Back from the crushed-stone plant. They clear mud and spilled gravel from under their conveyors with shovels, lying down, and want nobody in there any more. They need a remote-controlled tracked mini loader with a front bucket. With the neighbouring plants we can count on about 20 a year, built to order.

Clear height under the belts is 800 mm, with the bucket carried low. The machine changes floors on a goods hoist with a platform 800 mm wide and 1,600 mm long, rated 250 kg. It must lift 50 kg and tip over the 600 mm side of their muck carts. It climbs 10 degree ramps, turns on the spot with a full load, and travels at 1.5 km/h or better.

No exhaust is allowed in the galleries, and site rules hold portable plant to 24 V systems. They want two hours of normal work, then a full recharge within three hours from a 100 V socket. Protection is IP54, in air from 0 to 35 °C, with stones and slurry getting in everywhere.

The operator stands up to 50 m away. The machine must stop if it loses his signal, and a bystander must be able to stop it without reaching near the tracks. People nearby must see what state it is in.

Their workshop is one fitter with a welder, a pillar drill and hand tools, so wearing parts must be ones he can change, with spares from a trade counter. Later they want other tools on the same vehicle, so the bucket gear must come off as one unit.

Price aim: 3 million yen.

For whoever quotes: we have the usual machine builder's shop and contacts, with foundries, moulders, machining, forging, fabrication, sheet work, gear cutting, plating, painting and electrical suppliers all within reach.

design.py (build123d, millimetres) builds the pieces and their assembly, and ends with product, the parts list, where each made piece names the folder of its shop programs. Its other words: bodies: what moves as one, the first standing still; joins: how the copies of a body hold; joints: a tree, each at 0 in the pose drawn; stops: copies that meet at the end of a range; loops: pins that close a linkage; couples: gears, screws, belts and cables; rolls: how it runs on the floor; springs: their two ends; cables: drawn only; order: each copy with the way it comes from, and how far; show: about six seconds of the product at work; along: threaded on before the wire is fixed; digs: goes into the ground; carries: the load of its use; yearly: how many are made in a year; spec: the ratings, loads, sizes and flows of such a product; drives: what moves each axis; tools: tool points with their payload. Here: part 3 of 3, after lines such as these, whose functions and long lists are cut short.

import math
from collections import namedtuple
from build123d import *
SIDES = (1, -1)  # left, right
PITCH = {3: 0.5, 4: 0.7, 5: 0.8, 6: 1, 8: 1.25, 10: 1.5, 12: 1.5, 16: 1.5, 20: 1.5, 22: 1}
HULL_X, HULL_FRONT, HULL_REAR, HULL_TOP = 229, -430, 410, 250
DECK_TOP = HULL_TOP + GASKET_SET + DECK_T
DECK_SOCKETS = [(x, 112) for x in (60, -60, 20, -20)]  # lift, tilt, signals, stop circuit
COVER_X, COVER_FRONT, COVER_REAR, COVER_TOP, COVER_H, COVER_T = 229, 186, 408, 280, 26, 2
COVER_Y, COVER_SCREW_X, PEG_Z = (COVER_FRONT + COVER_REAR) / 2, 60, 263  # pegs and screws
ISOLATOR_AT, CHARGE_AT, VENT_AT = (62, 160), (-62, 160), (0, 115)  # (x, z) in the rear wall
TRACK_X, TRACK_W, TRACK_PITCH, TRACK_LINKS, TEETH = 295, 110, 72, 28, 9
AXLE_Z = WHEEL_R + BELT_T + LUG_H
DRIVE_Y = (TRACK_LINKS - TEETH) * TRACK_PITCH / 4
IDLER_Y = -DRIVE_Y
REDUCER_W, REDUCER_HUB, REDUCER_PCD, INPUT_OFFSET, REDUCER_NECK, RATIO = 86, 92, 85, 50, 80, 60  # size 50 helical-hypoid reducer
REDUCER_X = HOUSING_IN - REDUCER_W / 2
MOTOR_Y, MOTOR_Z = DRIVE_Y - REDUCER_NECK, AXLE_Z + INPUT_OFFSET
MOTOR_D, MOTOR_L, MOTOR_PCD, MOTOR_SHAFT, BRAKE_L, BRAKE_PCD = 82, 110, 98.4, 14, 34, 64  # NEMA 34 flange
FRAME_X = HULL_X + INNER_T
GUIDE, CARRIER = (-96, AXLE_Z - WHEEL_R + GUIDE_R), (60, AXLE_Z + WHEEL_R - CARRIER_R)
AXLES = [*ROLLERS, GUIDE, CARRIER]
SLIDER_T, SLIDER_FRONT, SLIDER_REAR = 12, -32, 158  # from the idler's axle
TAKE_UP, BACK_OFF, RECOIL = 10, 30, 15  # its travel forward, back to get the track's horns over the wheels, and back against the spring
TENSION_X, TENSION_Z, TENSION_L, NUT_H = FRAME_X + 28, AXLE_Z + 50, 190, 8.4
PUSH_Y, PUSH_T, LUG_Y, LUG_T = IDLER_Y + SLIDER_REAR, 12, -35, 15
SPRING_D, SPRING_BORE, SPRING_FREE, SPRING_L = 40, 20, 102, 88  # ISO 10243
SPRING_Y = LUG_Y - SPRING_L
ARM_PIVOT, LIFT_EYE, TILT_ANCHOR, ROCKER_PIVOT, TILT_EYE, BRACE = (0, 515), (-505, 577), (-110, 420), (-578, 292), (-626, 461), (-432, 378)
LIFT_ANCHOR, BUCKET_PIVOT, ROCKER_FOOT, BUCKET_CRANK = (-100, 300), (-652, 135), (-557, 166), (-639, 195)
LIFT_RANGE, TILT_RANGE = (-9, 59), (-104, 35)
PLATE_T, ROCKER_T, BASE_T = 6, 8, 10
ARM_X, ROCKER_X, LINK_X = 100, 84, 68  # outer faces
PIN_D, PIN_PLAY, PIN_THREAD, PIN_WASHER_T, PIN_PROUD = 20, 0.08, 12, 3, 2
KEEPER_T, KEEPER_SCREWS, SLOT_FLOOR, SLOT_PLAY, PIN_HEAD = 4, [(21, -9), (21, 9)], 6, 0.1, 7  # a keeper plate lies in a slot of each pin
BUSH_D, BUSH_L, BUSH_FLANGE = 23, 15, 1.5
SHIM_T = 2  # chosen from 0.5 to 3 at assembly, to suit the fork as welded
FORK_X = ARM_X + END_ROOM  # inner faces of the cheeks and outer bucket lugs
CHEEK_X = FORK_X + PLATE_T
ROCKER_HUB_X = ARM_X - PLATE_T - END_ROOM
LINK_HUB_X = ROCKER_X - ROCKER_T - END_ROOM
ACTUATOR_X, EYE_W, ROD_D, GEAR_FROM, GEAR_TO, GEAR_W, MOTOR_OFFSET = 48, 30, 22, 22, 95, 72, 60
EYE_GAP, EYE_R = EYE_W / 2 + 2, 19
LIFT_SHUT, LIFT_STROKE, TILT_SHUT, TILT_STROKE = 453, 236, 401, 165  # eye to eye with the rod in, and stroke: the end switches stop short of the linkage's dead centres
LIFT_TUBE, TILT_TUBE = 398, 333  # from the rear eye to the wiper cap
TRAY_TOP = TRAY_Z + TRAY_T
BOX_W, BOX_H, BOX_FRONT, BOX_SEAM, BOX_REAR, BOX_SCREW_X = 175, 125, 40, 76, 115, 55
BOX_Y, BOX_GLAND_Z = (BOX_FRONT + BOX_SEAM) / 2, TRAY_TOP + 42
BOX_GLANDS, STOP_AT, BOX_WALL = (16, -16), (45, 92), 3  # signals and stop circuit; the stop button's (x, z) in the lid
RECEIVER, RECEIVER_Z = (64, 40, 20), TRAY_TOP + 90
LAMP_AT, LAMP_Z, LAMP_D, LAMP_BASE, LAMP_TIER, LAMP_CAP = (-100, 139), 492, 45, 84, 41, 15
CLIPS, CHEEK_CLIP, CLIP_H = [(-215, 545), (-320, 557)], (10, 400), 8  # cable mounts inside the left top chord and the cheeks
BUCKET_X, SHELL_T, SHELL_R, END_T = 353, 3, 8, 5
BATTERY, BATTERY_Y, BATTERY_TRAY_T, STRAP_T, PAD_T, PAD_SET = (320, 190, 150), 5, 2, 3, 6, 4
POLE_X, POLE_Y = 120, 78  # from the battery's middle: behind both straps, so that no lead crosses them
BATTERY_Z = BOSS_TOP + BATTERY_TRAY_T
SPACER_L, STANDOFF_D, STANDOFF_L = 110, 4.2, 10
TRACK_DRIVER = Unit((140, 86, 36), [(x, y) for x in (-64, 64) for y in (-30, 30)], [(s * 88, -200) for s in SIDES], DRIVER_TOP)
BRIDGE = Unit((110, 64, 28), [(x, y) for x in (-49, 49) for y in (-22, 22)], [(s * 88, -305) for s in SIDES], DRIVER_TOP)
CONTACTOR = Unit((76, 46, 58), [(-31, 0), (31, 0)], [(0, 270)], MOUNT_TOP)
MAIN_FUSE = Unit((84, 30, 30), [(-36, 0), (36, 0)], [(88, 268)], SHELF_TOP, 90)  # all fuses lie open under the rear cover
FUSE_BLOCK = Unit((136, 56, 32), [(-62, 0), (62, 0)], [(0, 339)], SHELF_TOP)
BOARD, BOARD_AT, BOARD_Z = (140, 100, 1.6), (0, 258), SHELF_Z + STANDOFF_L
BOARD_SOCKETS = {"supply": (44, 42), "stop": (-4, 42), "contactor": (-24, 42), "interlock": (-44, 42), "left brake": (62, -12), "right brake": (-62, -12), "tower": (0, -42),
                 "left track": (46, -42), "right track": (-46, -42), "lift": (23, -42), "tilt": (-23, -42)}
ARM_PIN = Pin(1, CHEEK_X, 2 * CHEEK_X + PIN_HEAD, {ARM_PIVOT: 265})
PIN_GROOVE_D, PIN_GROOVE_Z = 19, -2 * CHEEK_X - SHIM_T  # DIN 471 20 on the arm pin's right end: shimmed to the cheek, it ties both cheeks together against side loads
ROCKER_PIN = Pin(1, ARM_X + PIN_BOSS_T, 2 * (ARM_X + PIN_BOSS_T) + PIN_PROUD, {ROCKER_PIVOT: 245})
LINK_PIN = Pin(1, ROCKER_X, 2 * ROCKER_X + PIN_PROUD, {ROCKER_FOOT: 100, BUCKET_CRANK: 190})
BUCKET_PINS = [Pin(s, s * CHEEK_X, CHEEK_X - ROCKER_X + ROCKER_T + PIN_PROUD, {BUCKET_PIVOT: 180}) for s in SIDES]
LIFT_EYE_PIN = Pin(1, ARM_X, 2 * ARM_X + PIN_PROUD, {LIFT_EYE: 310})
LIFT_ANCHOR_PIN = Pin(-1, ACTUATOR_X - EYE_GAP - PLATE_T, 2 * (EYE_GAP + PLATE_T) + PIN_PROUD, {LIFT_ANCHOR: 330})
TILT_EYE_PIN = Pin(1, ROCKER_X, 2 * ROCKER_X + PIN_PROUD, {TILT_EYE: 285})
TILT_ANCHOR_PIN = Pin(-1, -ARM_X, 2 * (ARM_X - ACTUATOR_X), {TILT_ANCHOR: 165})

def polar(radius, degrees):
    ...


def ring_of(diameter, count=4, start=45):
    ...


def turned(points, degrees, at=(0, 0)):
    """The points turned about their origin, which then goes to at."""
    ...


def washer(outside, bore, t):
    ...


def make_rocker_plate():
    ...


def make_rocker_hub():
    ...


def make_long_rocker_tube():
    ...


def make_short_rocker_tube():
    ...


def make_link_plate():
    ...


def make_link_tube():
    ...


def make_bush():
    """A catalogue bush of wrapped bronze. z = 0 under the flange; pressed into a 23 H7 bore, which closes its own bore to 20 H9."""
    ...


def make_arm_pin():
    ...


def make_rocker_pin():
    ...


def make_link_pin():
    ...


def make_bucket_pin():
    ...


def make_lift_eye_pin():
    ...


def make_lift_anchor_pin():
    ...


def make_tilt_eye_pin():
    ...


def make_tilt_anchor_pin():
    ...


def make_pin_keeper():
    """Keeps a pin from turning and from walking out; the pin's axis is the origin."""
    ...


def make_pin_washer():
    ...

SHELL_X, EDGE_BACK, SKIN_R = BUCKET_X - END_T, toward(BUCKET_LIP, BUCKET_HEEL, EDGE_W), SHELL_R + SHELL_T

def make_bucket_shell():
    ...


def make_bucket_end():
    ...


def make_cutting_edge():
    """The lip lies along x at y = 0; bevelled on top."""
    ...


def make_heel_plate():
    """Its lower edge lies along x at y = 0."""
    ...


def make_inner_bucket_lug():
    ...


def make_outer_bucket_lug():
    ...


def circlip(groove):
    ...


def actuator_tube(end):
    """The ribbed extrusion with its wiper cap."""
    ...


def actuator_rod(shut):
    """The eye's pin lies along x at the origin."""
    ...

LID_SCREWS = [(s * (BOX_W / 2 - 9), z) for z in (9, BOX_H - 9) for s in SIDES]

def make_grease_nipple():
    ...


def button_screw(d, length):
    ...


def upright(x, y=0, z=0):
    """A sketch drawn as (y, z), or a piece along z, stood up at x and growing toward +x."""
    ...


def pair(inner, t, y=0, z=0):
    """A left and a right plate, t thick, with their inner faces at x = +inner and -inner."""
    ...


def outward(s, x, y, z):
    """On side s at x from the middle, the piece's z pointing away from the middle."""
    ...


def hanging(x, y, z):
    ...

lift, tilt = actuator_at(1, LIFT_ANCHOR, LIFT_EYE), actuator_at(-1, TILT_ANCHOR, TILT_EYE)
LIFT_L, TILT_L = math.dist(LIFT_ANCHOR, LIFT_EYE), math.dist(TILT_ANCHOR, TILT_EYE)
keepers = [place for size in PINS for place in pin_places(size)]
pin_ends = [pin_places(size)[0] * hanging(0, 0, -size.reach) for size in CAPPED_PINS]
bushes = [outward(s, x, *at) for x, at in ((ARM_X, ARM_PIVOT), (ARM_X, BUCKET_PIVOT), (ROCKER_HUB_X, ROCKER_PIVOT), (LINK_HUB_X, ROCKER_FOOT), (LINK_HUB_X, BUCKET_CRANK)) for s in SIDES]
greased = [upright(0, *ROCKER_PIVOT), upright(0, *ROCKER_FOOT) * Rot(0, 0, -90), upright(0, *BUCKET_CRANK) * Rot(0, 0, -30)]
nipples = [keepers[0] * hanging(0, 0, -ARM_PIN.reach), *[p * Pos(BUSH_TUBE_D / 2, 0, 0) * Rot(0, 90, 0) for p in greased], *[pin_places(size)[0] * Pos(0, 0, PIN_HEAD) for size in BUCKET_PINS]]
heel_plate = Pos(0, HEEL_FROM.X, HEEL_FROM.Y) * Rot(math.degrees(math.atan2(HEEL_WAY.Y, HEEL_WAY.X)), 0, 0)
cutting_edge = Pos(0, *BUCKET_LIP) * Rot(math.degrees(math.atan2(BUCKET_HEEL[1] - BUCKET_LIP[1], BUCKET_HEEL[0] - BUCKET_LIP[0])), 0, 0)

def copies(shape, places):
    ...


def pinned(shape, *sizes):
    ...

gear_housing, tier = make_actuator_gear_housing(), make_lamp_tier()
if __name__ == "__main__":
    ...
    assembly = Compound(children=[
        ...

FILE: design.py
        upright(-ROCKER_X) * make_rocker_plate(),  # Rocker plate-1
        greased[0] * Pos(0, 0, -ROCKER_HUB_X) * make_rocker_hub(),  # Rocker hub-1
        upright(EYE_GAP - ACTUATOR_X, *TILT_EYE) * make_long_rocker_tube(),  # Long rocker tube-1
        upright(-ROCKER_X, *TILT_EYE) * make_short_rocker_tube(),  # Short rocker tube-1
        *copies(make_link_plate(), pair(LINK_X - PLATE_T, PLATE_T)),  # Link plate
        *copies(make_link_tube(), [p * Pos(0, 0, -LINK_HUB_X) for p in greased[1:]]),  # Link tube
        *copies(make_bush(), bushes),  # Bush
        *copies(washer(28, 20.1, SHIM_T), [p * Pos(0, 0, BUSH_FLANGE) for p in bushes] + [outward(-1, CHEEK_X, *ARM_PIVOT)]),  # Shim
        *copies(make_grease_nipple(), nipples),  # Grease nipple
        *pinned(make_arm_pin(), ARM_PIN),  # Arm pin
        keepers[0] * hanging(0, 0, PIN_GROOVE_Z) * circlip(PIN_GROOVE_D),  # Arm pin circlip-1
        *pinned(make_rocker_pin(), ROCKER_PIN),  # Rocker pin
        *pinned(make_link_pin(), LINK_PIN),  # Link pin
        *pinned(make_bucket_pin(), *BUCKET_PINS),  # Bucket pin
        *pinned(make_lift_eye_pin(), LIFT_EYE_PIN),  # Lift eye pin
        *pinned(make_lift_anchor_pin(), LIFT_ANCHOR_PIN),  # Lift anchor pin
        *pinned(make_tilt_eye_pin(), TILT_EYE_PIN),  # Tilt eye pin
        *pinned(make_tilt_anchor_pin(), TILT_ANCHOR_PIN),  # Tilt anchor pin
        *copies(make_pin_keeper(), keepers),  # Pin keeper
        *copies(button_screw(6, 10), [p * Pos(u, v, KEEPER_T) for p in keepers for u, v in KEEPER_SCREWS]),  # Keeper screw
        *copies(make_pin_washer(), pin_ends),  # Pin washer

        *copies(button_screw(6, 12), [p * Pos(0, 0, PIN_WASHER_T) for p in pin_ends]),  # Pin screw

        lift * gear_housing,  # Lift gear housing-1
        lift * actuator_tube(LIFT_TUBE),  # Lift tube-1
        lift * Pos(0, 0, LIFT_L) * actuator_rod(LIFT_SHUT),  # Lift rod-1
        tilt * gear_housing,  # Tilt gear housing-1
        tilt * actuator_tube(TILT_TUBE),  # Tilt tube-1
        tilt * Pos(0, 0, TILT_L) * actuator_rod(TILT_SHUT),  # Tilt rod-1

        Location() * make_bucket_shell(),  # Bucket shell-1
        *copies(make_bucket_end(), pair(SHELL_X, END_T)),  # Bucket end
        heel_plate * make_heel_plate(),  # Heel plate-1
        cutting_edge * make_cutting_edge(),  # Cutting edge-1
        *copies(make_inner_bucket_lug(), pair(ROCKER_X - ROCKER_T, ROCKER_T)),  # Inner bucket lug
        *copies(make_outer_bucket_lug(), pair(FORK_X, PLATE_T)),  # Outer bucket lug
    ])


# The product

BLUE, NAVY, DARK, RED, WHITE = "#0b5cb0 paint", "#10305a paint", "#141b2c paint", "#a81c2c paint", "#e6e8ea paint"
S235, S355, C45, ALUMINIUM, ZINC = "mild steel S235", "structural steel S355", "steel C45", "aluminium 5052-H32", "zinc steel"
MADE = [
    (S235, BLUE, ["Hull tub", "Hull side", "Hull rim", "Coaming", "Rear coaming", "Floor boss", "Rear cover"]),
    (ALUMINIUM, BLUE, ["Deck"]),
    (S235, RED, ["Inner frame plate", "Outer frame plate", "Tension lug"]),
    (S355, RED, ["Idler slider", "Push lug"]),
    (S235, WHITE, ["Wheel disc", "Wheel cover", "Mud shield"]),
    (S355, DARK, ["Base rail", "Tower cheek", "Left tower cheek", "Tower base", "Anchor lug"]),
    (S235, "black paint", ["Stand foot", "Stand post", "Stand bearer", "Tray", "Ballast block"]),
    (S235, ZINC, ["Spacer ring", "End washer", "Pin washer", "Shaft sleeve", "Idler sleeve", "Roller sleeve", "Roller collar"]),
    (S355, NAVY, ["Arm side", "Left arm side", "Arm middle", "Pivot tube", "Brace tube", "Long top tube", "Eye boss", "Tip boss", "Pin boss", "Keeper boss", "Link plate", "Link tube"]),
    (S355, NAVY, ["Bucket shell", "Heel plate", "Bucket end", "Inner bucket lug", "Outer bucket lug"]),
    (S355, ZINC, ["Pin keeper"]),
    (S355, WHITE, ["Rocker plate", "Left rocker plate", "Rocker hub", "Long rocker tube", "Short rocker tube", "Lamp bracket"]),
    (C45, ZINC, ["Shaft housing", "Drive shaft", "Drive hub", "Idler axle", "Roller axle", "Carrier axle", "Guide bush", "Spring guide"]),
    (C45, "black paint", ["Track roller"]),
    ("aluminium 6061-T6", "aluminium", ["Idler hub", "Guide roller"]),
    ("wear steel 450 HB", "black paint", ["Sprocket"]),
    ("wear steel 450 HB", NAVY, ["Cutting edge"]),
    ("alloy steel 42CrMo4", "chrome", ["Arm pin", "Rocker pin", "Link pin", "Bucket pin", "Lift eye pin", "Lift anchor pin", "Tilt eye pin", "Tilt anchor pin"]),
    (ALUMINIUM, "aluminium", ["Driver plate", "Power plate", "Board shelf", "Battery tray", "Battery strap"]),
    ("acetal (POM)", "black plastic", ["Carrier roller"]),
    ("foam", "black foam", ["Deck gasket", "Cover seal", "Battery pad"]),
    ("FR4", "green plastic", ["Controller board"]),
]
STANDARD = {
    "ISO4017 M10x16": ["Attachment bolt", "Deck bolt"], "ISO4017 M10x20": ["End bolt"], "ISO4017 M10x25": ["Axle bolt"],
    "ISO4017 M10x40": ["Tower bolt"], "ISO4017 M10x65": ["Ballast bolt"], "ISO4017 M10x190": ["Tension screw"], "ISO4032 M10": ["Lock nut", "Spring nut"], "ISO7089 M10": ["Washer", "Deck spacer"],
    "ISO4017 M8x10": ["Side bolt"], "ISO4017 M8x16": ["Frame bolt"], "ISO4017 M8x30": ["Clamp bolt"], "ISO4032 M6": ["Plate nut"], "ISO7089 M6": ["Plate washer"], "ISO4026 M5x10": ["Hatch peg"],
    "ISO4762 M10x30": ["Axle screw"], "ISO4762 M8x65": ["Wheel screw"], "ISO4762 M8x50": ["Reducer screw"], "ISO4762 M8x16": ["Housing screw", "Stand screw"],
    "ISO4762 M6x20": ["Motor screw"], "ISO4762 M6x12": ["Plate screw"], "ISO4762 M4x40": ["Brake screw"], "ISO4762 M4x16": ["Lid screw"],
    "ISO4762 M4x10": ["Unit screw", "Panel screw"], "ISO4762 M3x6": ["Board screw"], "ISO7380 M6x12": ["Pin screw"], "ISO7380 M5x10": ["Tray screw"],
    "ISO7380 M5x12": ["Hatch screw"], "ISO7380 M6x10": ["Keeper screw"], "STANDOFF M3x10": ["Standoff"], "GLAND M16": ["Signal gland"], "GLAND M12": ["Lamp gland"],
}


def thread(male, d, start, end):
    return {"male": male, "d": d, "pitch": PITCH[d], "from": list(start), "to": list(end)}


def axial(male, d, z0, z1, places=((0, 0),)):
    return [thread(male, d, (u, v, z0), (u, v, z1)) for u, v in places]


def bought(name, material, finish, grams, threads=()):
    return {"bought": name, "material": material, "finish": finish, "grams": grams, **({"threads": list(threads)} if threads else {})}


REDUCER = "helical-hypoid gearbox reducer size 50, 60:1, 130 Nm, 90% efficient, hollow output 25 mm"
MOTOR = "brushless motor 24 V 500 W, 1.6 Nm at 3000 rpm, with Hall sensors and thermistor"
WHEEL_BEARING, ROLLER_BEARING = "ball bearing 6205-2RS C4, 25 x 52 x 15, sealed and greased", "ball bearing 6204-2RS C4, 20 x 47 x 14, sealed and greased"
DRIVE_BEARING = "cylindrical roller bearing NJ 205, 25 x 52 x 15, 27 kN static, packed with grease"
BRAKE = "spring-applied brake 24 V 11 W, 2 Nm"
LIFT_UNIT, TILT_UNIT = (f"linear actuator 24 V 240 W, 6800 N moving, 18000 N static, 18 mm/s, {stroke} mm stroke, IP66, with load brake, end switches, potentiometer and self-lubricating 20 mm eye bushes"
                        for stroke in (LIFT_STROKE, TILT_STROKE))
TOWER_LAMP, ENCLOSURE = "LED signal tower 24 V 3 W, 45 mm, three tiers, IP65", "ABS enclosure 175 x 125 x 75, IP65, with lid gasket and brass inserts"
UNITS = {
    "Track": bought("rubber track 110 x 72 x 28 with steel cores", "rubber", "#4a4642 rubber", 6500),
    "Reducer case": bought(REDUCER, "aluminium", "#3a6ea8 paint", 2600, axial(False, 8, 43, 28, ring_of(REDUCER_PCD)) + axial(False, 8, -43, -28, ring_of(REDUCER_PCD))
                           + [thread(False, 6, (-REDUCER_NECK, INPUT_OFFSET + u, v), (12 - REDUCER_NECK, INPUT_OFFSET + u, v)) for u, v in ring_of(MOTOR_PCD)]),
    "Reducer wheel": bought(REDUCER, "steel", "steel", 1300),
    "Reducer pinion": bought(REDUCER, "steel", "steel", 250),
    "Motor stator": bought(MOTOR, "steel", "black paint", 2500, axial(False, 4, -MOTOR_L, 9 - MOTOR_L, ring_of(BRAKE_PCD, 3, 30))),
    "Motor rotor": bought(MOTOR, "steel", "steel", 900),
    "Brake body": bought(BRAKE, "steel", ZINC, 750),
    "Brake disc": bought(BRAKE, "steel", "blackened steel", 90),
    "Drive bearing inner": bought(DRIVE_BEARING, "steel", "steel", 45),
    "Drive bearing outer": bought(DRIVE_BEARING, "steel", "steel", 90),
    "Wheel bearing inner": bought(WHEEL_BEARING, "steel", "steel", 45),
    "Wheel bearing outer": bought(WHEEL_BEARING, "steel", "steel", 85),
    "Roller bearing inner": bought(ROLLER_BEARING, "steel", "steel", 36),
    "Roller bearing outer": bought(ROLLER_BEARING, "steel", "steel", 70),
    "Circlip": {**bought("circlip DIN 471 25 x 1.2", "spring steel", "blackened steel", 2), "flexible": True},
    "Arm pin circlip": {**bought("circlip DIN 471 20 x 1.2", "spring steel", "blackened steel", 1.3), "flexible": True},
    "Key": bought("parallel key DIN 6885 A 8 x 7 x 50", "steel", "steel", 21),
    "Hub key": bought("parallel key DIN 6885 A 8 x 7 x 36", "steel", "steel", 15),
    "Shaft seal": bought("shaft lip seal DIN 3760 AS 30 x 52 x 7 NBR", "rubber NBR", "black rubber", 15),
    "Roller seal": bought("shaft lip seal DIN 3760 AS 25 x 47 x 7 NBR", "rubber NBR", "black rubber", 13),
    "Idler seal ring": bought("inner ring IR 25 x 30 x 17, hardened and ground", "steel", "steel", 28),
    "Roller seal ring": bought("inner ring LR 20 x 25 x 12.5, hardened and ground", "steel", "steel", 17),
    "Recoil spring": bought(f"die spring ISO 10243 red, {SPRING_D} x {SPRING_BORE}, free length {SPRING_FREE}, 184 N/mm, 30 mm travel", "spring steel", "red paint", 390),
    "Bush": bought("wrapped bronze flange bush 20 x 23 x 16.5, flange 30 x 1.5, with grease pockets", "phosphor bronze", "bronze", 19),
    "Shim": bought("shim ring DIN 988 20 x 28 x 2", "steel", "steel", 5),
    "Lift gear housing": bought(LIFT_UNIT, "aluminium", "#55595a paint", 3100),
    "Lift tube": bought(LIFT_UNIT, "aluminium", "aluminium", 1500),
    "Lift rod": bought(LIFT_UNIT, "stainless steel", "stainless steel", 800),
    "Tilt gear housing": bought(TILT_UNIT, "aluminium", "#55595a paint", 3100),
    "Tilt tube": bought(TILT_UNIT, "aluminium", "aluminium", 1250),
    "Tilt rod": bought(TILT_UNIT, "stainless steel", "stainless steel", 680),
    "Battery": bought("LiFePO4 battery 25.6 V 60 Ah, 100 A, 200 A for 10 s, with BMS protection and thermistor", "ABS", "black plastic", 14500),
    "Track driver": bought("brushless motor driver 24 V, 30 A, 45 A peak, with enable input and thermal derating", "aluminium", "aluminium", 480),
    "Actuator driver": bought("H-bridge motor driver 24 V 20 A with current sensor and enable input", "aluminium", "#a02020 paint", 220),
    "Contactor": bought("contactor 150 A, coil 24 V 4 W", "PA6", "black plastic", 300),
    "Main fuse": bought("bolt-down fuse 100 A 32 V in its holder", "PA6", "#b03020 plastic", 90),
    "Fuse block": bought("fuse block 32 V with three feeds (50, 50, 15, 15, 3 A; 3 A; 40 A) and minus bar", "PA6", "dark grey plastic", 240),
    "Stop button": bought("emergency stop switch 22 mm, latching, 24 V 5 A, IP65", "PA6", "red plastic", 45, axial(True, 22, 0, -16)),
    "Stop button nut": bought("ring nut M22 x 1", "PA6", "black plastic", 3, axial(False, 22, 0, 6)),
    "Isolator": bought("battery isolator switch 32 V 150 A, IP65", "PA6", "red plastic", 110),
    "Charge socket": bought("charge socket 30 V 40 A, finger-safe, with cap and an interlock contact that the plug opens, IP67", "PA6", "black plastic", 60),
    "Vent": bought("membrane vent plug M12 x 1.5, IP67", "PA6", "black plastic", 3, axial(True, 12, 0, -8)),
    "Deck socket": bought("keyed panel socket M20, 7 poles, 15 A, IP67, coded A to D, one of each", "PA6", "black plastic", 15, axial(True, 20, 0, -14) + axial(True, 20, 3, 14)),
    "Deck plug": bought("keyed cable plug M20, 7 poles, 15 A, IP67, coded A to D, one of each", "PA6", "black plastic", 25, axial(False, 20, 4, 14)),
    "Panel nut": bought("lock nut M20 x 1.5", "PA6", "black plastic", 3, axial(False, 20, 0, 5)),
    "Signal gland nut": bought("lock nut M16 x 1.5", "PA6", "black plastic", 2, axial(False, 16, 0, 5)),
    "Lamp gland nut": bought("lock nut M12 x 1.5", "PA6", "black plastic", 1, axial(False, 12, 0, 5)),
    "Radio box": bought(ENCLOSURE, "ABS", "#d9dad6 plastic", 170, axial(False, 5, 0, 10, [(s * BOX_SCREW_X, 0) for s in SIDES])
                        + [thread(False, 4, (u, BOX_SEAM - BOX_Y, v), (u, BOX_SEAM - BOX_Y - 14, v)) for u, v in LID_SCREWS]),
    "Radio box lid": bought(ENCLOSURE, "ABS", "#d9dad6 plastic", 170),
    "Receiver": bought("radio receiver 2.4 GHz, 5 V 0.6 W, serial output, failsafe stop relay 24 V 5 A, built-in aerial", "ABS", "black plastic", 45),
    "Lamp base": bought(TOWER_LAMP, "PC", "#dfe0e2 plastic", 110, axial(True, 20, 0, -12) + axial(False, 4, LAMP_BASE, LAMP_BASE - 12)),
    "Green lamp": bought(TOWER_LAMP, "PC", "#10c060 plastic", 35),
    "Amber lamp": bought(TOWER_LAMP, "PC", "#d86a08 plastic", 35),
    "Red lamp": bought(TOWER_LAMP, "PC", "#b80f2c plastic", 35),
    "Lamp cap": bought(TOWER_LAMP, "PC", "#dfe0e2 plastic", 24, axial(True, 4, -3 * LAMP_TIER, -3 * LAMP_TIER - 10)),
    "Cable mount": bought("weld-on cable tie mount 28 x 24, with its tie", "mild steel", "black paint", 22),
    "Eye bolt": bought("lifting eye bolt JIS B 1168 M10", "stainless steel", "stainless steel", 60, axial(True, 10, 0, -18)),
    "Weld nut": bought("hexagon weld nut DIN 929 M10", "mild steel", "steel", 10, axial(False, 10, 0, 8)),
    "Grease nipple": bought("grease nipple DIN 71412 A M6", "steel", ZINC, 3, axial(True, 6, 0, -4)),
    "Floor stud": bought("weld stud ISO 13918 PT M6 x 16", "mild steel", "steel", 4, axial(True, 6, 1, 16)),
    "Hex spacer": bought(f"hexagon spacer M6 x {SPACER_L}, male and female", "aluminium", "aluminium", 27, axial(True, 6, 0, -12) + axial(False, 6, SPACER_L, SPACER_L - 14)),
    "Cover screw": bought("countersunk screw ISO 7046 M5 x 12, white head", "stainless steel", WHITE, 2, axial(True, 5, -2.2, -12)),
}


def block(piece, k=0, count=1):
    """The k-th run of count copies of a piece."""
    return [f"{piece}-{k * count + n + 1}" for n in range(count)]


def each(k, *pieces):
    """The k-th copy of each piece."""
    return [f"{piece}-{k + 1}" for piece in pieces]


def kept(*pins):
    """Keepers and their screws of the pins with these numbers, in the order of PINS."""
    return [name for k in pins for name in each(k, "Pin keeper") + block("Keeper screw", k, 2)]


def hinge(name, on, moves, x, at, axis=(-1, 0, 0), **more):
    return {"name": name, "type": "hinge", "on": on, "moves": moves, "at": [x, *at], "axis": list(axis), **more}


def put(names, way, travel):
    return {"put": [names] if isinstance(names, str) else names, "from": list(way), "travel": travel}


def moved(names, *path):
    return {"put": [names] if isinstance(names, str) else names, "path": [list(move) for move in path]}


def group(name, first, *steps):
    return {"group": name, "steps": [{"put": [first] if isinstance(first, str) else first}, *steps]}


def pinning(name, k, travel, cap=None, beyond=()):
    """A pin goes in from its keeper's side, the keeper slides into its slot, then come the screws. cap: the number of its washer; beyond: the way out of a closed corner."""
    out, way = Plane(keepers[k]).z_dir, [round(v, 4) for v in Plane(keepers[k]).x_dir]
    capping = [] if cap is None else [put(each(cap, piece), RIGHT, 14) for piece in ("Pin washer", "Pin screw")]
    return [moved(name, out * travel, *beyond), moved(each(k, "Pin keeper"), [4.5 * v for v in way], out * 10, *beyond), moved(block("Keeper screw", k, 2), out * 14, *beyond), *capping]


def bushing(*pairs):
    """Pairs of bushes are pressed in, and their shims stuck on with grease."""
    return [put([f"{piece}-{2 * k + n + 1}" for k in pairs], (s, 0, 0), 20) for piece in ("Bush", "Shim") for n, s in enumerate(SIDES)]


def welded(a, *others):
    return [[a, b, "weld"] for b in others]  # MAG fillet welds; the tower's seams are dressed flush where it stands on the deck, and on top of the rails


TOP, BELOW, FRONT, BACK, LEFT, RIGHT = (0, 0, 1), (0, 0, -1), (0, -1, 0), (0, 1, 0), (1, 0, 0), (-1, 0, 0)
bodies = {
    "hull": [],  # with tower and stand
    "arm": [*block("Eye boss", 0, 3), *block("Tip boss", 0, 2), *block("Cable mount", 0, 2), *block("Bush", 0, 4), *block("Shim", 0, 4), *kept(1, 6, 9), *block("Pin washer", 0, 2), *block("Pin screw", 0, 2),
            *each(0, "Arm side", "Left arm side", "Arm middle", "Pin boss", "Keeper boss", "Pivot tube", "Brace tube", "Long top tube", "Rocker pin", "Lift eye pin", "Tilt anchor pin")],
    "bucket": [*each(0, "Bucket shell", "Heel plate", "Cutting edge"), *[name for k in (0, 1) for name in each(k, "Bucket end", "Inner bucket lug", "Outer bucket lug", "Bucket pin")], "Link pin-2",
               *kept(3, 4, 5), *block("Grease nipple", 2, 2)],
    "rocker": [*each(0, "Rocker plate", "Left rocker plate", "Rocker hub", "Long rocker tube", "Short rocker tube", "Link pin", "Tilt eye pin"), *block("Bush", 2, 2), *block("Shim", 2, 2), "Grease nipple-2",
               *kept(2, 8), *each(2, "Pin washer", "Pin screw")],
    "link": [*block("Link plate", 0, 2), *block("Link tube", 0, 2), *[name for k in (3, 4) for name in block("Bush", k, 2) + block("Shim", k, 2)], *block("Grease nipple", 1, 2)],
    "lift actuator": each(0, "Lift gear housing", "Lift tube"), "lift rod": ["Lift rod-1"],
    "tilt actuator": each(0, "Tilt gear housing", "Tilt tube"), "tilt rod": ["Tilt rod-1"],
}
joints = [
    hinge("lift", "hull", "arm", 0, ARM_PIVOT, range=LIFT_RANGE),
    hinge("tilt", "arm", "bucket", 0, BUCKET_PIVOT, range=TILT_RANGE, after={"lift": 25}),  # lower down, the floor ends the bucket's forward swing
    hinge("rocker", "arm", "rocker", 0, ROCKER_PIVOT),
    hinge("link", "rocker", "link", 0, ROCKER_FOOT),
    hinge("lift anchor", "hull", "lift actuator", ACTUATOR_X, LIFT_ANCHOR),
    hinge("tilt anchor", "arm", "tilt actuator", -ACTUATOR_X, TILT_ANCHOR),
    *[{"name": f"{name} stroke", "type": "slide", "on": f"{name} actuator", "moves": f"{name} rod", "at": list((place * Pos(0, 0, shut - 60)).position), "axis": list(Plane(place).z_dir),
       "range": [round(shut - length, 1), round(shut + stroke - length, 1)]}
      for name, place, length, shut, stroke in (("lift", lift, LIFT_L, LIFT_SHUT, LIFT_STROKE), ("tilt", tilt, TILT_L, TILT_SHUT, TILT_STROKE))],
]
loops = [{"between": between, "at": [x, *at], "axis": [1, 0, 0]}
         for between, x, at in ((["lift rod", "arm"], ACTUATOR_X, LIFT_EYE), (["link", "bucket"], 0, BUCKET_CRANK), (["tilt rod", "rocker"], -ACTUATOR_X, TILT_EYE))]
joins = [
    *welded("Hull tub-1", *block("Hull side", 0, 2), *block("Floor boss", 0, 8), *block("Floor stud", 0, 4), *block("Weld nut", 0, 6)),
    *welded("Hull rim-1", "Hull tub-1", *block("Hull side", 0, 2), "Coaming-1", "Rear coaming-1"), *welded("Coaming-1", "Rear coaming-1"),
    *welded("Tower base-1", "Left tower cheek-1", "Tower cheek-1", *block("Anchor lug", 0, 2)),
    *welded("Left tower cheek-1", "Base rail-1", "Cable mount-3"), *welded("Tower cheek-1", "Base rail-2", "Cable mount-4"),
    *welded("Arm middle-1", "Pivot tube-1", "Brace tube-1", "Long top tube-1", "Eye boss-3"),
    *welded("Left arm side-1", "Pivot tube-1", "Brace tube-1", "Eye boss-1", "Tip boss-1", "Keeper boss-1", *block("Cable mount", 0, 2)),
    *welded("Arm side-1", "Pivot tube-1", "Brace tube-1", "Long top tube-1", "Eye boss-2", "Tip boss-2", "Pin boss-1"),
    *welded("Left rocker plate-1", "Rocker hub-1", "Long rocker tube-1"), *welded("Rocker plate-1", "Rocker hub-1", "Short rocker tube-1"),
    *welded("Link plate-1", *block("Link tube", 0, 2)), *welded("Link plate-2", *block("Link tube", 0, 2)),
    *welded("Bucket shell-1", "Cutting edge-1", "Heel plate-1", *block("Bucket end", 0, 2), *block("Inner bucket lug", 0, 2), *block("Outer bucket lug", 0, 2)),
    *welded("Cutting edge-1", *block("Bucket end", 0, 2), *block("Inner bucket lug", 0, 2), *block("Outer bucket lug", 0, 2)), *welded("Heel plate-1", *block("Bucket end", 0, 2)),
    *[[bush, seat, "press"] for bush, seat in zip(block("Bush", 0, 10), ["Pivot tube-1"] * 2 + block("Tip boss", 0, 2) + ["Rocker hub-1"] * 2 + ["Link tube-1"] * 2 + ["Link tube-2"] * 2)],
    ["Arm pin circlip-1", "Arm pin-1", "snap"],
    *[[standoff, "Board shelf-1", "press"] for standoff in block("Standoff", 0, 4)],
    *[[*each(k, "Battery pad", "Battery strap"), "glue"] for k in (0, 1)], ["Cover seal-1", "Rear cover-1", "glue"], ["Receiver-1", "Radio box-1", "glue"],
]
couples, drive_list, springs, stops = [], [], [], []
order = [group("hull", "Hull tub-1", put(block("Floor boss", 0, 8) + block("Floor stud", 0, 4), TOP, 200), put(block("Weld nut", 0, 6), TOP, 40), put("Hull side-1", LEFT, 20), put("Hull side-2", RIGHT, 20), put("Hull rim-1", TOP, 20),
               put("Coaming-1", TOP, 30), put("Rear coaming-1", TOP, 30)), {"put": ["@hull"]}]


def bearing(kind, k):
    return each(k, f"{kind} bearing inner", f"{kind} bearing outer")


def wheel_parts(w):
    return block("Wheel disc", w, 2) + block("Wheel screw", w, 4) + each(w, "Wheel cover") + block("Cover screw", w, 3)


for i, (s, side) in enumerate(zip(SIDES, ("left", "right"))):
    out, into, x = (s, 0, 0), (-s, 0, 0), s * TRACK_X
    one = lambda piece, k=i: f"{piece}-{k + 1}"
    track, idler, slider, recoil, rotor = (f"{side} {name}" for name in ("track", "idler", "slider", "recoil", "motor"))
    bodies[f"{side} sprocket"] = [*each(i, "Drive shaft", "Drive hub", "Sprocket", "Spacer ring", "Shaft sleeve", "Reducer wheel", "End washer", "End bolt", "Circlip", "Key", "Hub key"),
                                  *each(i, "Wheel bearing inner", "Drive bearing inner"), *wheel_parts(i)]
    bodies[slider] = [*each(i, "Idler slider", "Push lug", "Idler axle", "Idler seal ring", "Idler sleeve", "Tension screw", "Lock nut", "Spring guide", "Spring nut"),
                      *block("Wheel bearing inner", 1 + i, 2), *each(2 + i, "End washer", "End bolt")]
    bodies[idler] = [one("Idler hub"), one("Shaft seal", 2 + i), *block("Wheel bearing outer", 1 + i, 2), *wheel_parts(2 + i)]
    bodies[rotor] = each(i, "Motor rotor", "Reducer pinion", "Brake disc")
    bodies[f"{side} carrier roller"] = [one("Carrier roller")]
    joints += [hinge(track, "hull", f"{side} sprocket", x, (DRIVE_Y, AXLE_Z), LEFT),
               {"name": recoil, "type": "slide", "on": "hull", "moves": slider, "at": [s * (FRAME_X + SLIDER_T / 2), IDLER_Y + SLIDER_REAR / 2, AXLE_Z], "axis": list(BACK), "range": [0, RECOIL]},
               hinge(idler, slider, idler, x, (IDLER_Y, AXLE_Z), LEFT),
               hinge(rotor, "hull", rotor, s * REDUCER_X, (MOTOR_Y, MOTOR_Z), BACK), hinge(f"{side} carrier roller", "hull", f"{side} carrier roller", x, CARRIER, LEFT)]
    springs.append({"copy": one("Recoil spring"), "from": [slider, [s * TENSION_X, SPRING_Y, TENSION_Z]], "to": ["hull", [s * TENSION_X, LUG_Y, TENSION_Z]]})
    stops += [{"joint": recoil, "at": at, "between": each(i, piece, "Tension lug")} for at, piece in ((0, "Tension screw"), (RECOIL, "Spring guide"))]
    on_belt = lambda joint, wheel: {"follows": joint, "drive": track, "between": [wheel, one("Wheel disc", 1 + 2 * i)], "belt": one("Track")}
    couples += [{"follows": rotor, "drive": track, "ratio": RATIO, "between": each(i, "Reducer pinion", "Reducer wheel"), "unit": True},
                on_belt(idler, one("Wheel disc", 5 + 2 * i)), on_belt(f"{side} carrier roller", one("Carrier roller"))]
    # 1.6 Nm x 60 x 0.9 efficiency, and 1.5 times that at the driver's peak, from rest too; a loaded turn on the spot asks 70 to 85. 278 degrees a second is 1.8 km/h
    drive_list.append({"joint": track, "by": each(i, "Motor stator", "Motor rotor"), "rated": 86, "peak": 129, "speed": 278, "brake": True})
    joins += [[*each(i, "Tension lug", "Inner frame plate"), "weld"], [*each(i, "Push lug", "Idler slider"), "weld"], *welded(one("Stand post"), one("Stand foot"), one("Stand bearer")),
              [one("Stand bearer"), "Tray-1", "weld"],
              [*each(i, "Idler axle", "Idler slider"), "press"], [*each(i, "Shaft seal", "Shaft housing"), "press"], [one("Shaft seal", 2 + i), one("Idler hub"), "press"],
              *[[one(f"{kind} bearing {ring}"), one(seat), "press"] for kind in ("Wheel", "Drive") for ring, seat in (("outer", "Shaft housing"), ("inner", "Drive shaft"))],
              *[[ring, one("Idler hub"), "press"] for ring in block("Wheel bearing outer", 1 + i, 2)], [*each(i, "Circlip", "Drive shaft"), "snap"]]
    order += [
        group(f"{side} shaft", one("Shaft housing"), put(bearing("Drive", i), out, 30), put(one("Shaft sleeve"), into, 65), put(bearing("Wheel", i), into, 25),
              put(one("Drive shaft"), out, 180), put(one("Circlip"), into, 100), put(one("Shaft seal"), out, 60), put(each(i, "Key", "Hub key"), BACK, 10)),
        moved(each(i, "Reducer case", "Reducer wheel", "Reducer pinion"), (0, -28, 0), (0, 0, 220)),
        put(f"@{side} shaft", out, 130), put(block("Housing screw", i, 4) + block("Reducer screw", i, 4), out, 55),
        group(rotor, each(i, "Motor stator", "Motor rotor"), put(each(i, "Brake body", "Brake disc"), FRONT, 25), put(block("Brake screw", i, 3), FRONT, 45)),
        moved(f"@{rotor}", (0, -175, 0), (0, 0, 160)), moved(block("Motor screw", i, 4), (0, -170, 0), (0, 0, 160)),
        put(one("Side bolt"), out, 20),
        group(f"{side} frame", one("Inner frame plate"), put(one("Tension lug"), out, 10)), put(f"@{side} frame", out, 20), put(block("Frame bolt", i, 3), out, 20),
        group(slider, one("Idler slider"), put(one("Push lug"), out, 10), put(one("Idler axle"), into, 100)), put(f"@{slider}", out, 30),
        put(block("Guide bush", i, 4), out, 20), put(block("Clamp bolt", i, 4), out, 35),
        group(recoil, one("Spring guide"), put(one("Recoil spring"), BACK, 80)), put(f"@{recoil}", out, 50),
        put(each(i, "Spring nut", "Lock nut"), out, 30), put(one("Tension screw"), BACK, TENSION_L + 5),
        put([*block("Roller axle", i, 3), one("Carrier axle")], out, 15), moved(block("Axle screw", i, 4), (-s * 145, 0, 0), (0, 0, 30), (0, 45, 0), (0, 0, 200)),
        group(f"{side} sprocket", one("Drive hub"), put(one("Sprocket"), into, 50), put(one("Spacer ring"), into, 35), put(one("Wheel disc", 2 * i + 1), out, 25), put(one("Wheel disc", 2 * i), into, 20),
              put(block("Wheel screw", i, 4), out, 70)),
        put(f"@{side} sprocket", out, 75), put(one("End washer"), out, 20), put(one("End bolt"), out, 35),
        group(idler, one("Idler hub"), put(bearing("Wheel", 2 + 2 * i), into, 30), put(one("Shaft seal", 2 + i), into, 12), put(one("Idler sleeve"), out, 70), put(bearing("Wheel", 3 + 2 * i), out, 35),
              put(one("Wheel disc", 5 + 2 * i), out, 30), put(one("Wheel disc", 4 + 2 * i), into, 20), put(block("Wheel screw", 2 + i, 4), out, 70)),
        put(one("Idler seal ring"), out, 85), put(f"@{idler}", out, 80), put(one("End washer", 2 + i), out, 20), put(one("End bolt", 2 + i), out, 35),
        put(each(i, "Wheel cover") + each(2 + i, "Wheel cover"), out, 10), put(block("Cover screw", i, 3) + block("Cover screw", 2 + i, 3), out, 15),
    ]
    for j, (name, wheel) in enumerate((("rear roller", one("Track roller", 2 * i)), ("middle roller", one("Track roller", 2 * i + 1)), ("guide roller", one("Guide roller")))):
        k, name = 3 * i + j, f"{side} {name}"
        seated = block("Roller bearing outer", k, 2) + block("Roller seal", k, 2)
        bodies[name] = [wheel, *seated]
        joints.append(hinge(name, "hull", name, x, AXLES[j], LEFT))
        couples.append(on_belt(name, wheel))
        joins += [[ring, wheel, "press"] for ring in seated]
        order += [group(name, wheel, put(bearing("Roller", 2 * k), into, 25), put(one("Roller sleeve", k), out, 85), put(bearing("Roller", 2 * k + 1), out, 35),
                        put(one("Roller seal", 2 * k), into, 12), put(one("Roller seal", 2 * k + 1), out, 20)),
                  put(one("Roller seal ring", 2 * k), out, 100), put(f"@{name}", out, 95), put(one("Roller seal ring", 2 * k + 1), out, 25)]
    order += [put(one("Carrier roller"), out, 95), put(one("Roller collar"), out, 15), put(each(i, "Mud shield", "Outer frame plate"), out, 15), put(block("Axle bolt", i, 4), out, 30),
              {"put": [one("Track")], "in_place": "wound"}]  # the endless track is worked over the wheels with the idler backed off

order += [
    put(block("Washer", 0, 2), FRONT, 10), put(block("Attachment bolt", 0, 2), FRONT, 25),
    group("drivers", "Driver plate-1", put(block("Track driver", 0, 2) + block("Actuator driver", 0, 2), TOP, 10), put(block("Unit screw", 0, 16), TOP, 15)),
    put("@drivers", TOP, 200), put(block("Plate washer", 0, 4), TOP, 15), put(block("Plate nut", 0, 4), TOP, 15),
    group("switchgear", "Power plate-1", put("Contactor-1", TOP, 10), put(block("Unit screw", 8, 2), TOP, 15)),
    put("@switchgear", TOP, 210),
    put(each(0, "Isolator", "Charge socket", "Vent"), BACK, 50), put(block("Panel screw", 0, 8), BACK, 15),
    put(block("Ballast block", 0, 2), BACK, 30), put(block("Ballast bolt", 0, 4), BACK, 70),
    put(block("Hex spacer", 0, 4), TOP, 20),
    group("controller", "Board shelf-1", put(block("Standoff", 0, 4), BELOW, 12), put(each(0, "Main fuse", "Fuse block"), TOP, 10), put(block("Unit screw", 9, 2) + block("Unit screw", 10, 2), TOP, 15),
          put("Controller board-1", TOP, 10), put(block("Board screw", 0, 4), TOP, 10)),
    put("@controller", TOP, 90), put(block("Plate screw", 1, 4), TOP, 15),
    put("Battery tray-1", TOP, 190), put("Battery-1", TOP, 190),
    *[step for k in (0, 1) for step in (group(f"strap {k + 1}", f"Battery strap-{k + 1}", put(f"Battery pad-{k + 1}", BELOW, 160)), put(f"@strap {k + 1}", TOP, 190))],
    put(block("Plate screw", 0, 4), TOP, 15),
    group("hatch", "Rear cover-1", put("Cover seal-1", BELOW, 30)), put(block("Hatch peg", 0, 2), BACK, 15),
    {**moved("@hatch", (0, -6, 0), (0, 0, 40)), "turn": {"at": [0, COVER_FRONT + 1, PEG_Z + 5], "axis": [1, 0, 0], "angle": 7}}, put(block("Hatch screw", 0, 2), TOP, 15),
    group("deck", "Deck-1", put(block("Deck socket", 0, 4), TOP, 20), put(block("Panel nut", 0, 4), BELOW, 15)),
    put("Deck gasket-1", TOP, 10), put(block("Deck spacer", 0, 12), TOP, 10), put("@deck", TOP, 25), put(block("Eye bolt", 0, 4) + block("Deck bolt", 0, 2), TOP, 20),
    # the anchor lugs are welded to the base, reamed and tapped before the cheeks go on and cover their axis
    group("tower", "Tower base-1", put("Anchor lug-1", TOP, 20), put("Anchor lug-2", TOP, 20), put("Left tower cheek-1", LEFT, 20), put("Tower cheek-1", RIGHT, 20), put("Base rail-1", LEFT, 20),
          put("Base rail-2", RIGHT, 20), moved("Cable mount-3", (-5, 0, 0), (0, 0, 170)), moved("Cable mount-4", (5, 0, 0), (0, 0, 170))),
    put("@tower", TOP, 60), put(block("Tower bolt", 0, 6), TOP, 45), put(block("Deck plug", 0, 4), TOP, 60),
    group("box lid", "Radio box lid-1", put("Stop button-1", BACK, 50), put("Stop button nut-1", FRONT, 45)),
    group("radio box", "Radio box-1", put("Receiver-1", BACK, 40), put(block("Signal gland", 0, 2), BELOW, 12), put("Lamp gland-1", RIGHT, 12),
          moved(block("Signal gland nut", 0, 2), (0, 0, 15), (0, 35, 0)), moved("Lamp gland nut-1", (15, 0, 0), (0, 35, 0)), put("@box lid", BACK, 10), put(block("Lid screw", 0, 4), BACK, 50)),
    group("signal tower", "Lamp bracket-1", put(each(0, "Lamp base", "Green lamp", "Amber lamp", "Red lamp", "Lamp cap"), TOP, 20), put("Panel nut-5", BELOW, 15)),
    group("stand", "Tray-1", *[put(block(piece, 0, 2), BELOW, 20) for piece in ("Stand bearer", "Stand post", "Stand foot")]),
    group("radio stand", "@stand", put("@radio box", TOP, 50), put("@signal tower", TOP, 30), put(block("Tray screw", 0, 4), BELOW, 15)),
    put("@radio stand", TOP, 280), put(block("Stand screw", 0, 4), TOP, 20),
    group("arm", "Arm middle-1", put(each(0, "Pivot tube", "Brace tube", "Long top tube") + ["Eye boss-3"], RIGHT, 110), put("Left arm side-1", LEFT, 15), put("Arm side-1", RIGHT, 15),
          put(["Eye boss-1", "Tip boss-1", "Keeper boss-1"], LEFT, 45), put(["Eye boss-2", "Tip boss-2", "Pin boss-1"], RIGHT, 45), moved(block("Cable mount", 0, 2), (-2, 0, 0), (0, 0, 100)), *bushing(0, 1)),
    put("@arm", TOP, 500), *pinning("Arm pin-1", 0, 240), put("Shim-11", RIGHT, 10), put("Arm pin circlip-1", RIGHT, 10), put("Grease nipple-1", RIGHT, 10),
    {"put": each(0, "Tilt gear housing", "Tilt tube", "Tilt rod"), "path": [[0, -40, 0], [0, 0, 72], [0, -560, 0]]}, *pinning("Tilt anchor pin-1", 9, 120),
    put(each(0, "Lift gear housing", "Lift tube", "Lift rod"), TOP, 360), *pinning("Lift anchor pin-1", 7, 52, beyond=[(-14, 0, 0), (0, -700, 0)]), *pinning("Lift eye pin-1", 6, 210, cap=1),
    group("rocker", "Rocker hub-1", put("Left rocker plate-1", LEFT, 20), put("Rocker plate-1", RIGHT, 20), put("Long rocker tube-1", LEFT, 125), put("Short rocker tube-1", RIGHT, 30),
          *bushing(2), put("Grease nipple-2", BACK, 10)),
    group("link", "Link plate-1", put(block("Link tube", 0, 2), RIGHT, 20), put("Link plate-2", RIGHT, 20), *bushing(3, 4),
          put("Grease nipple-3", BELOW, 10), put("Grease nipple-4", (0, *polar(1, -30)), 10)),
    group("bucket", "Bucket shell-1", put("Cutting edge-1", FRONT, 20), put("Heel plate-1", (0, -1, 1), 150), put("Bucket end-1", LEFT, 20), put("Bucket end-2", RIGHT, 20),
          put(block("Inner bucket lug", 0, 2), (0, 1, -0.2), 40), put(block("Outer bucket lug", 0, 2), (0, 1, -0.2), 40)),
    group("bucket linkage", "@bucket", put("@link", BACK, 60), *pinning("Link pin-2", 3, 180), put("@rocker", BACK, 70), *pinning("Link pin-1", 2, 180)),
    put("@bucket linkage", (0, -1, 0.05), 200), *pinning("Bucket pin-1", 4, 45), put("Grease nipple-5", LEFT, 10), *pinning("Bucket pin-2", 5, 45), put("Grease nipple-6", RIGHT, 10),
    *pinning("Rocker pin-1", 1, 225, cap=0), *pinning("Tilt eye pin-1", 8, 180, cap=2),
]

# The actuators work through levers that change along the stroke. The torques are 6.8 kN on the shortest lever (lift 130, bucket 50), the speeds 18 mm/s on the longest (237, 90)
drive_list += [{"joint": "lift", "by": ["Lift tube-1", "Lift rod-1"], "rated": 880, "peak": 880, "speed": 4.3, "brake": True},
               {"joint": "tilt", "by": ["Tilt tube-1", "Tilt rod-1"], "rated": 340, "peak": 340, "speed": 11.4, "brake": True}]


def cable(d, *points, finish="black rubber"):
    """A point is (x, y, z) on the hull or (body, x, y, z), with the cable's direction after it where that is set; elsewhere it runs smoothly from neighbour to neighbour."""
    bodies_on = [p[0] if isinstance(p[0], str) else "hull" for p in points]
    rests = [p[1:] if isinstance(p[0], str) else p for p in points]
    places = [Vector(*p[:3]) for p in rests]
    chords = [(b - a).normalized() for a, b in zip(places, places[1:])]
    ways = [Vector(*p[3]) if len(p) > 3 else a + b for p, a, b in zip(rests, chords[:1] + chords, chords + chords[-1:])]
    return {"d": d, "finish": finish, "through": [[body, [round(v, 1) for v in p], [round(v, 3) for v in way.normalized()]] for body, p, way in zip(bodies_on, places, ways)]}


def terminal(unit, dx, way, k=0):
    """On a unit's terminal strip; a cable that lies level has its lug on top of it."""
    return *turned([(dx, 0)], unit.turn, unit.places[k])[0], unit.z + unit.size[2] + 3 * (way[2] == 0), way


def socket(name, way):
    u, v = BOARD_SOCKETS[name]
    return BOARD_AT[0] + u, BOARD_AT[1] + v, BOARD_Z + BOARD[2] + 7, way


def from_front_socket(name):
    """Up out of a socket at the board's front edge, and forward under the rim."""
    return socket(name, TOP), (BOARD_SOCKETS[name][0], 196, 227, FRONT)


def under_shelf(x):
    """From the fuse block round the shelf's rear edge."""
    return terminal(FUSE_BLOCK, x, BACK), (x, 368, 227, BACK), (x, 396, 199, BELOW), (x, 368, 171, FRONT)


def deck_socket(k):
    return *DECK_SOCKETS[k], DECK_TOP - 14, TOP


def deck_plug(k):
    return *DECK_SOCKETS[k], DECK_TOP + 46, TOP


def on_actuator(body, place, z, way):
    """On the motor's axis, z from the rear eye."""
    return body, *(place * Pos(0, MOTOR_OFFSET, z)).position, tuple(Plane(place).z_dir * way)


POLE_Z, WALL_Y, CLIP_X = BATTERY_Z + BATTERY[2] + 9, HULL_REAR - 38, ARM_X - PLATE_T - CLIP_H
RECEIVER_Y, RECEIVER_BOTTOM = BOX_FRONT + BOX_WALL + RECEIVER[2] / 2, RECEIVER_Z - RECEIVER[1] / 2

# Rails
#   24 V main: battery 25.6 V, 100 A -> 165 mm of sleeved lead -> main fuse 100 A -> isolator -> contactor 150 A -> first feed of the fuse block, on 16 mm2 wire
#   24 V drives: first feed -> each track driver (45 A peak, 50 A fuse, 6 mm2) and each H-bridge (10 A, 15 A fuse, 2.5 mm2)
#   24 V control: isolator's side of the contactor -> second feed, on 10 mm2 -> 3 A way -> controller board J1, 2 A
#   24 V safe: J1 -> charge socket's interlock contact (J11) -> stop button and receiver's stop relay in series (J2, deck plug 4), 1.2 A
#     -> contactor coil (J3), both brakes (J4, J5), precharge and the enable inputs of all four drivers (J7 to J10)
#     The button, the transmitter's stop, loss of the radio link, a charge plug or a pulled deck plug drops them all without the controller
#   precharge: safe rail -> Q7 -> 10 ohms -> J1 pin 3 -> 3 A way of the first feed. The controller closes the contactor within 3 V of the battery,
#     and doesn't start if the drives' rail is live while the contactor should be open
#   5 V: converter U1 on the board, 0.5 A -> controller A1, its watchdog U3, its analogue inputs U2, and the receiver
#   charge: outside charger 29.2 V, 30 A -> socket -> 40 A way of the third feed -> main fuse -> battery; it charges with the isolator off, and then reaches nothing else
# Loads and inputs
#   track motors with Hall sensors and thermistors: track drivers, one hybrid cable each; speed, direction and motor temperature on J7, J8
#   lift and tilt actuators with end switches and potentiometers: H-bridges, through deck plugs 1 and 2; commands from J9, J10
#   brakes: Q2, Q3 on J4, J5; contactor: Q1 on J3; red, amber and green lamp: Q4 to Q6, and receiver: serial input, all on J6 through deck plug 3
# Leads that fit each other's sockets on the board have one pin-out: the two brakes, the two track drivers, the two H-bridges
# Each deck plug enters only its own socket: lift is coded A, tilt B, signals C and the stop circuit D
# The four leads to the deck hang in loops, so that it can be lifted and unplugged
cables = [
    cable(8, (POLE_X, BATTERY_Y + POLE_Y, POLE_Z, BACK), (106, 128, 231), (88, 190, 225, BACK), terminal(MAIN_FUSE, -20, BACK), finish="red rubber"),
    cable(8, terminal(MAIN_FUSE, 20, BACK), (86, 345, 225, BACK), (ISOLATOR_AT[0], 391, ISOLATOR_AT[1] + 14, BELOW), finish="red rubber"),
    cable(6, terminal(MAIN_FUSE, 14, TOP), (78, 308, 250), (62, 334, 246), terminal(FUSE_BLOCK, 49, BELOW), finish="red rubber"),
    cable(8, (ISOLATOR_AT[0], WALL_Y, ISOLATOR_AT[1], FRONT), (44, 320, 144), terminal(CONTACTOR, 18, FRONT), finish="red rubber"),

    cable(8, *under_shelf(-29), (-26, 318, 148), terminal(CONTACTOR, -18, FRONT), finish="red rubber"),
    cable(7, *under_shelf(29), (22, 318, 148), terminal(CONTACTOR, 9, FRONT), finish="red rubber"),
    cable(8, (-POLE_X, BATTERY_Y + POLE_Y, POLE_Z, BACK), (-106, 128, 231), (-88, 190, 225, BACK), (-88, 300, 227, BACK), terminal(FUSE_BLOCK, -49, LEFT)),
    cable(8, terminal(FUSE_BLOCK, -39, BACK), (-42, 366, 227, BACK), (CHARGE_AT[0] + 6, 391, CHARGE_AT[1] + 13, BELOW)),
    cable(4, socket("interlock", TOP), (-62, 322, 240), (-74, 360, 232), (CHARGE_AT[0] - 6, 391, CHARGE_AT[1] + 13, BELOW)),
    cable(4, socket("supply", TOP), (41, 322, 242, BACK), terminal(FUSE_BLOCK, 39, BELOW)),
    cable(4, socket("contactor", TOP), (-30, 274, 234, FRONT), (-35, 210, 228), (-35, 186, 192, BELOW), (-26, 215, 148), terminal(CONTACTOR, -4, BACK)),
    cable(6, *from_front_socket("tower"), (2, 174, 200, BELOW), (6, 172, 150, BELOW), (13, 142, 120, FRONT), (20, 112, 150, TOP), deck_socket(2)),
    cable(6, socket("stop", TOP), (-8, 274, 234, FRONT), (-11, 196, 227, FRONT), (-12, 174, 200, BELOW), (-13, 172, 150, BELOW), (-16, 142, 120, FRONT), (-20, 112, 150, TOP), deck_socket(3)),
    *[cable(6, deck_plug(2 + k), (x, 88, 338), (x, BOX_Y, TRAY_TOP - 28, TOP), (x, BOX_Y, TRAY_TOP + 15, TOP), (x - 6, RECEIVER_Y, RECEIVER_BOTTOM, TOP)) for k, x in enumerate(BOX_GLANDS)],
    cable(4, (RECEIVER[0] / 4, RECEIVER_Y, RECEIVER_Z, LEFT), (STOP_AT[0], BOX_REAR - 42, TRAY_TOP + STOP_AT[1], BACK)),
    cable(5, (-40, RECEIVER_Y, RECEIVER_BOTTOM, BELOW), (12 - BOX_W / 2, BOX_Y, BOX_GLAND_Z, RIGHT), (-24 - BOX_W / 2, BOX_Y, BOX_GLAND_Z, RIGHT), (-130, 80, BOX_GLAND_Z - 3, BACK),
          (-112, 118, BOX_GLAND_Z), (*LAMP_AT, LAMP_Z - 14, TOP), (*LAMP_AT, LAMP_Z + 10, TOP)),
    # the lift cable passes under the arm's pivot in a slack bow, and hangs in a loop that is drawn out as the arm rises
    cable(8, deck_plug(0), (66, 85, 342), (82, 38, 356), (FORK_X - CLIP_H, *CHEEK_CLIP, TOP), (80, 18, 450), ("arm", 74, -4, 482), ("arm", 78, -88, 474), ("arm", 66, -130, 550), ("arm", CLIP_X, *CLIPS[0], FRONT),
          ("arm", CLIP_X, *CLIPS[1], FRONT), ("arm", 83, -410, 560), ("arm", 84, -456, 512), ("arm", 84, -418, 450), ("lift actuator", 84, -355, 480), ("lift actuator", 72, -305, 515),
          on_actuator("lift actuator", lift, GEAR_TO + 120, -1)),
    cable(8, deck_plug(1), (-66, 85, 342), (-82, 38, 356), (CLIP_H - FORK_X, *CHEEK_CLIP, TOP), (-80, 16, 455), ("arm", -55, -14, 490, FRONT), ("arm", -40, -48, 446), ("arm", -44, -66, 376), on_actuator("tilt actuator", tilt, GEAR_FROM, 1)),
    # the lead of the tilt actuator's end switches arches over its gear housing into a slot of the tube
    cable(3, *[("tilt actuator", *(tilt * Pos(-7, -up, along)).position) for up, along in ((35, 30), (53, 50), (58, 105), (42, 165), (26, 215))], finish="light grey plastic"),
]
for i, (s, side, axis) in enumerate(zip(SIDES, ("left", "right"), ("lift", "tilt"))):
    cables += [
        cable(9, *under_shelf(s * 17), (s * 20, 272, 168), (s * 52, 190, 122), (s * 130, 140, 104), (s * 186, 85, 106), (s * 186, -90, 110), (s * 165, -160, 140), terminal(TRACK_DRIVER, s * 44, BELOW, i)),
        cable(7, *under_shelf(s * 6), (s * 8, 262, 162), (s * 40, 190, 104), (s * 130, 150, 92), (s * 198, 85, 110), (s * 198, -100, 108), (s * 172, -245, 126), terminal(BRIDGE, s * 30, BELOW, i)),
        cable(10, terminal(TRACK_DRIVER, s * 20, TOP, i), (s * 140, -165, 166), (s * 184, -90, 192), (s * 184, 40, 212), (s * 162, 112, 222), (s * REDUCER_X, MOTOR_Y - 103, MOTOR_Z + 46, BACK)),
        cable(7, terminal(BRIDGE, s * 10, TOP, i), (s * 130, -260, 158), (s * 172, -110, 128), (s * 172, 88, 122), (s * 130, 124, 118), (s * 92, 165, 140), (s * 66, 160, 178), (s * 60, 120, 200), deck_socket(i)),
        cable(4, (s * (REDUCER_X - 38), MOTOR_Y - MOTOR_L - 20, MOTOR_Z, (-s, 0, 0)), (s * 88, 160, 196), (s * 70, 198, 222), (s * 64, 228, 228, BACK), socket(f"{side} brake", BELOW)),
        cable(4, *from_front_socket(f"{side} track"), (s * 45, 135, 230), (s * 45, 70, 238), (s * 50, -74, 238), (s * 64, -150, 205), terminal(TRACK_DRIVER, -s * 20, BELOW, i)),
        cable(4, *from_front_socket(axis), (s * 34, 135, 230), (s * 35, 70, 238), (s * 35, -74, 238), (s * 36, -135, 224), (s * 45, -220, 195), terminal(BRIDGE, -s * 20, BELOW, i)),
    ]

product = {
    "name": "Remote-controlled tracked mini loader",
    "yearly": 20,
    "pieces": {**{name: {"folder": name.lower().replace(" ", "_"), "material": material, "finish": finish} for material, finish, names in MADE for name in names},
               **{name: {"bought": standard} for standard, names in STANDARD.items() for name in names}, **UNITS},
    "bodies": bodies, "joins": joins, "joints": joints, "loops": loops, "couples": couples, "springs": springs, "stops": stops, "drives": drive_list, "cables": cables, "order": order,
    "tools": [{"on": "Bucket shell-1", "at": [0, -800, 165], "payload_kg": 50}],
    "carries": [{"on": ["Bucket shell-1"], "newtons": 490}],
    "rolls": {"along": [0, -1, 0], "wheels": [["left track", "Wheel disc-2"], ["right track", "Wheel disc-4"]]},
    "digs": ["Bucket shell-1", "Cutting edge-1", *[name for k in (0, 1) for name in each(k, "Bucket end", "Inner bucket lug", "Outer bucket lug")]],
    "show": [{"move": {"lift": -6.3, "tilt": -2}, "seconds": 0.8}, {"move": {"roll": 400}, "seconds": 1.2}, {"move": {"lift": 5, "tilt": 30}, "seconds": 0.8},
             {"move": {"roll": 0, "lift": 58, "tilt": -30}, "seconds": 1.8}, {"move": {"tilt": -102}, "seconds": 1}, {"move": {"lift": 0, "tilt": 0}, "seconds": 1.4}],
    "spec": {"grams": 249000, "volts": 24, "ip": 54, "run_hours": 2},
}
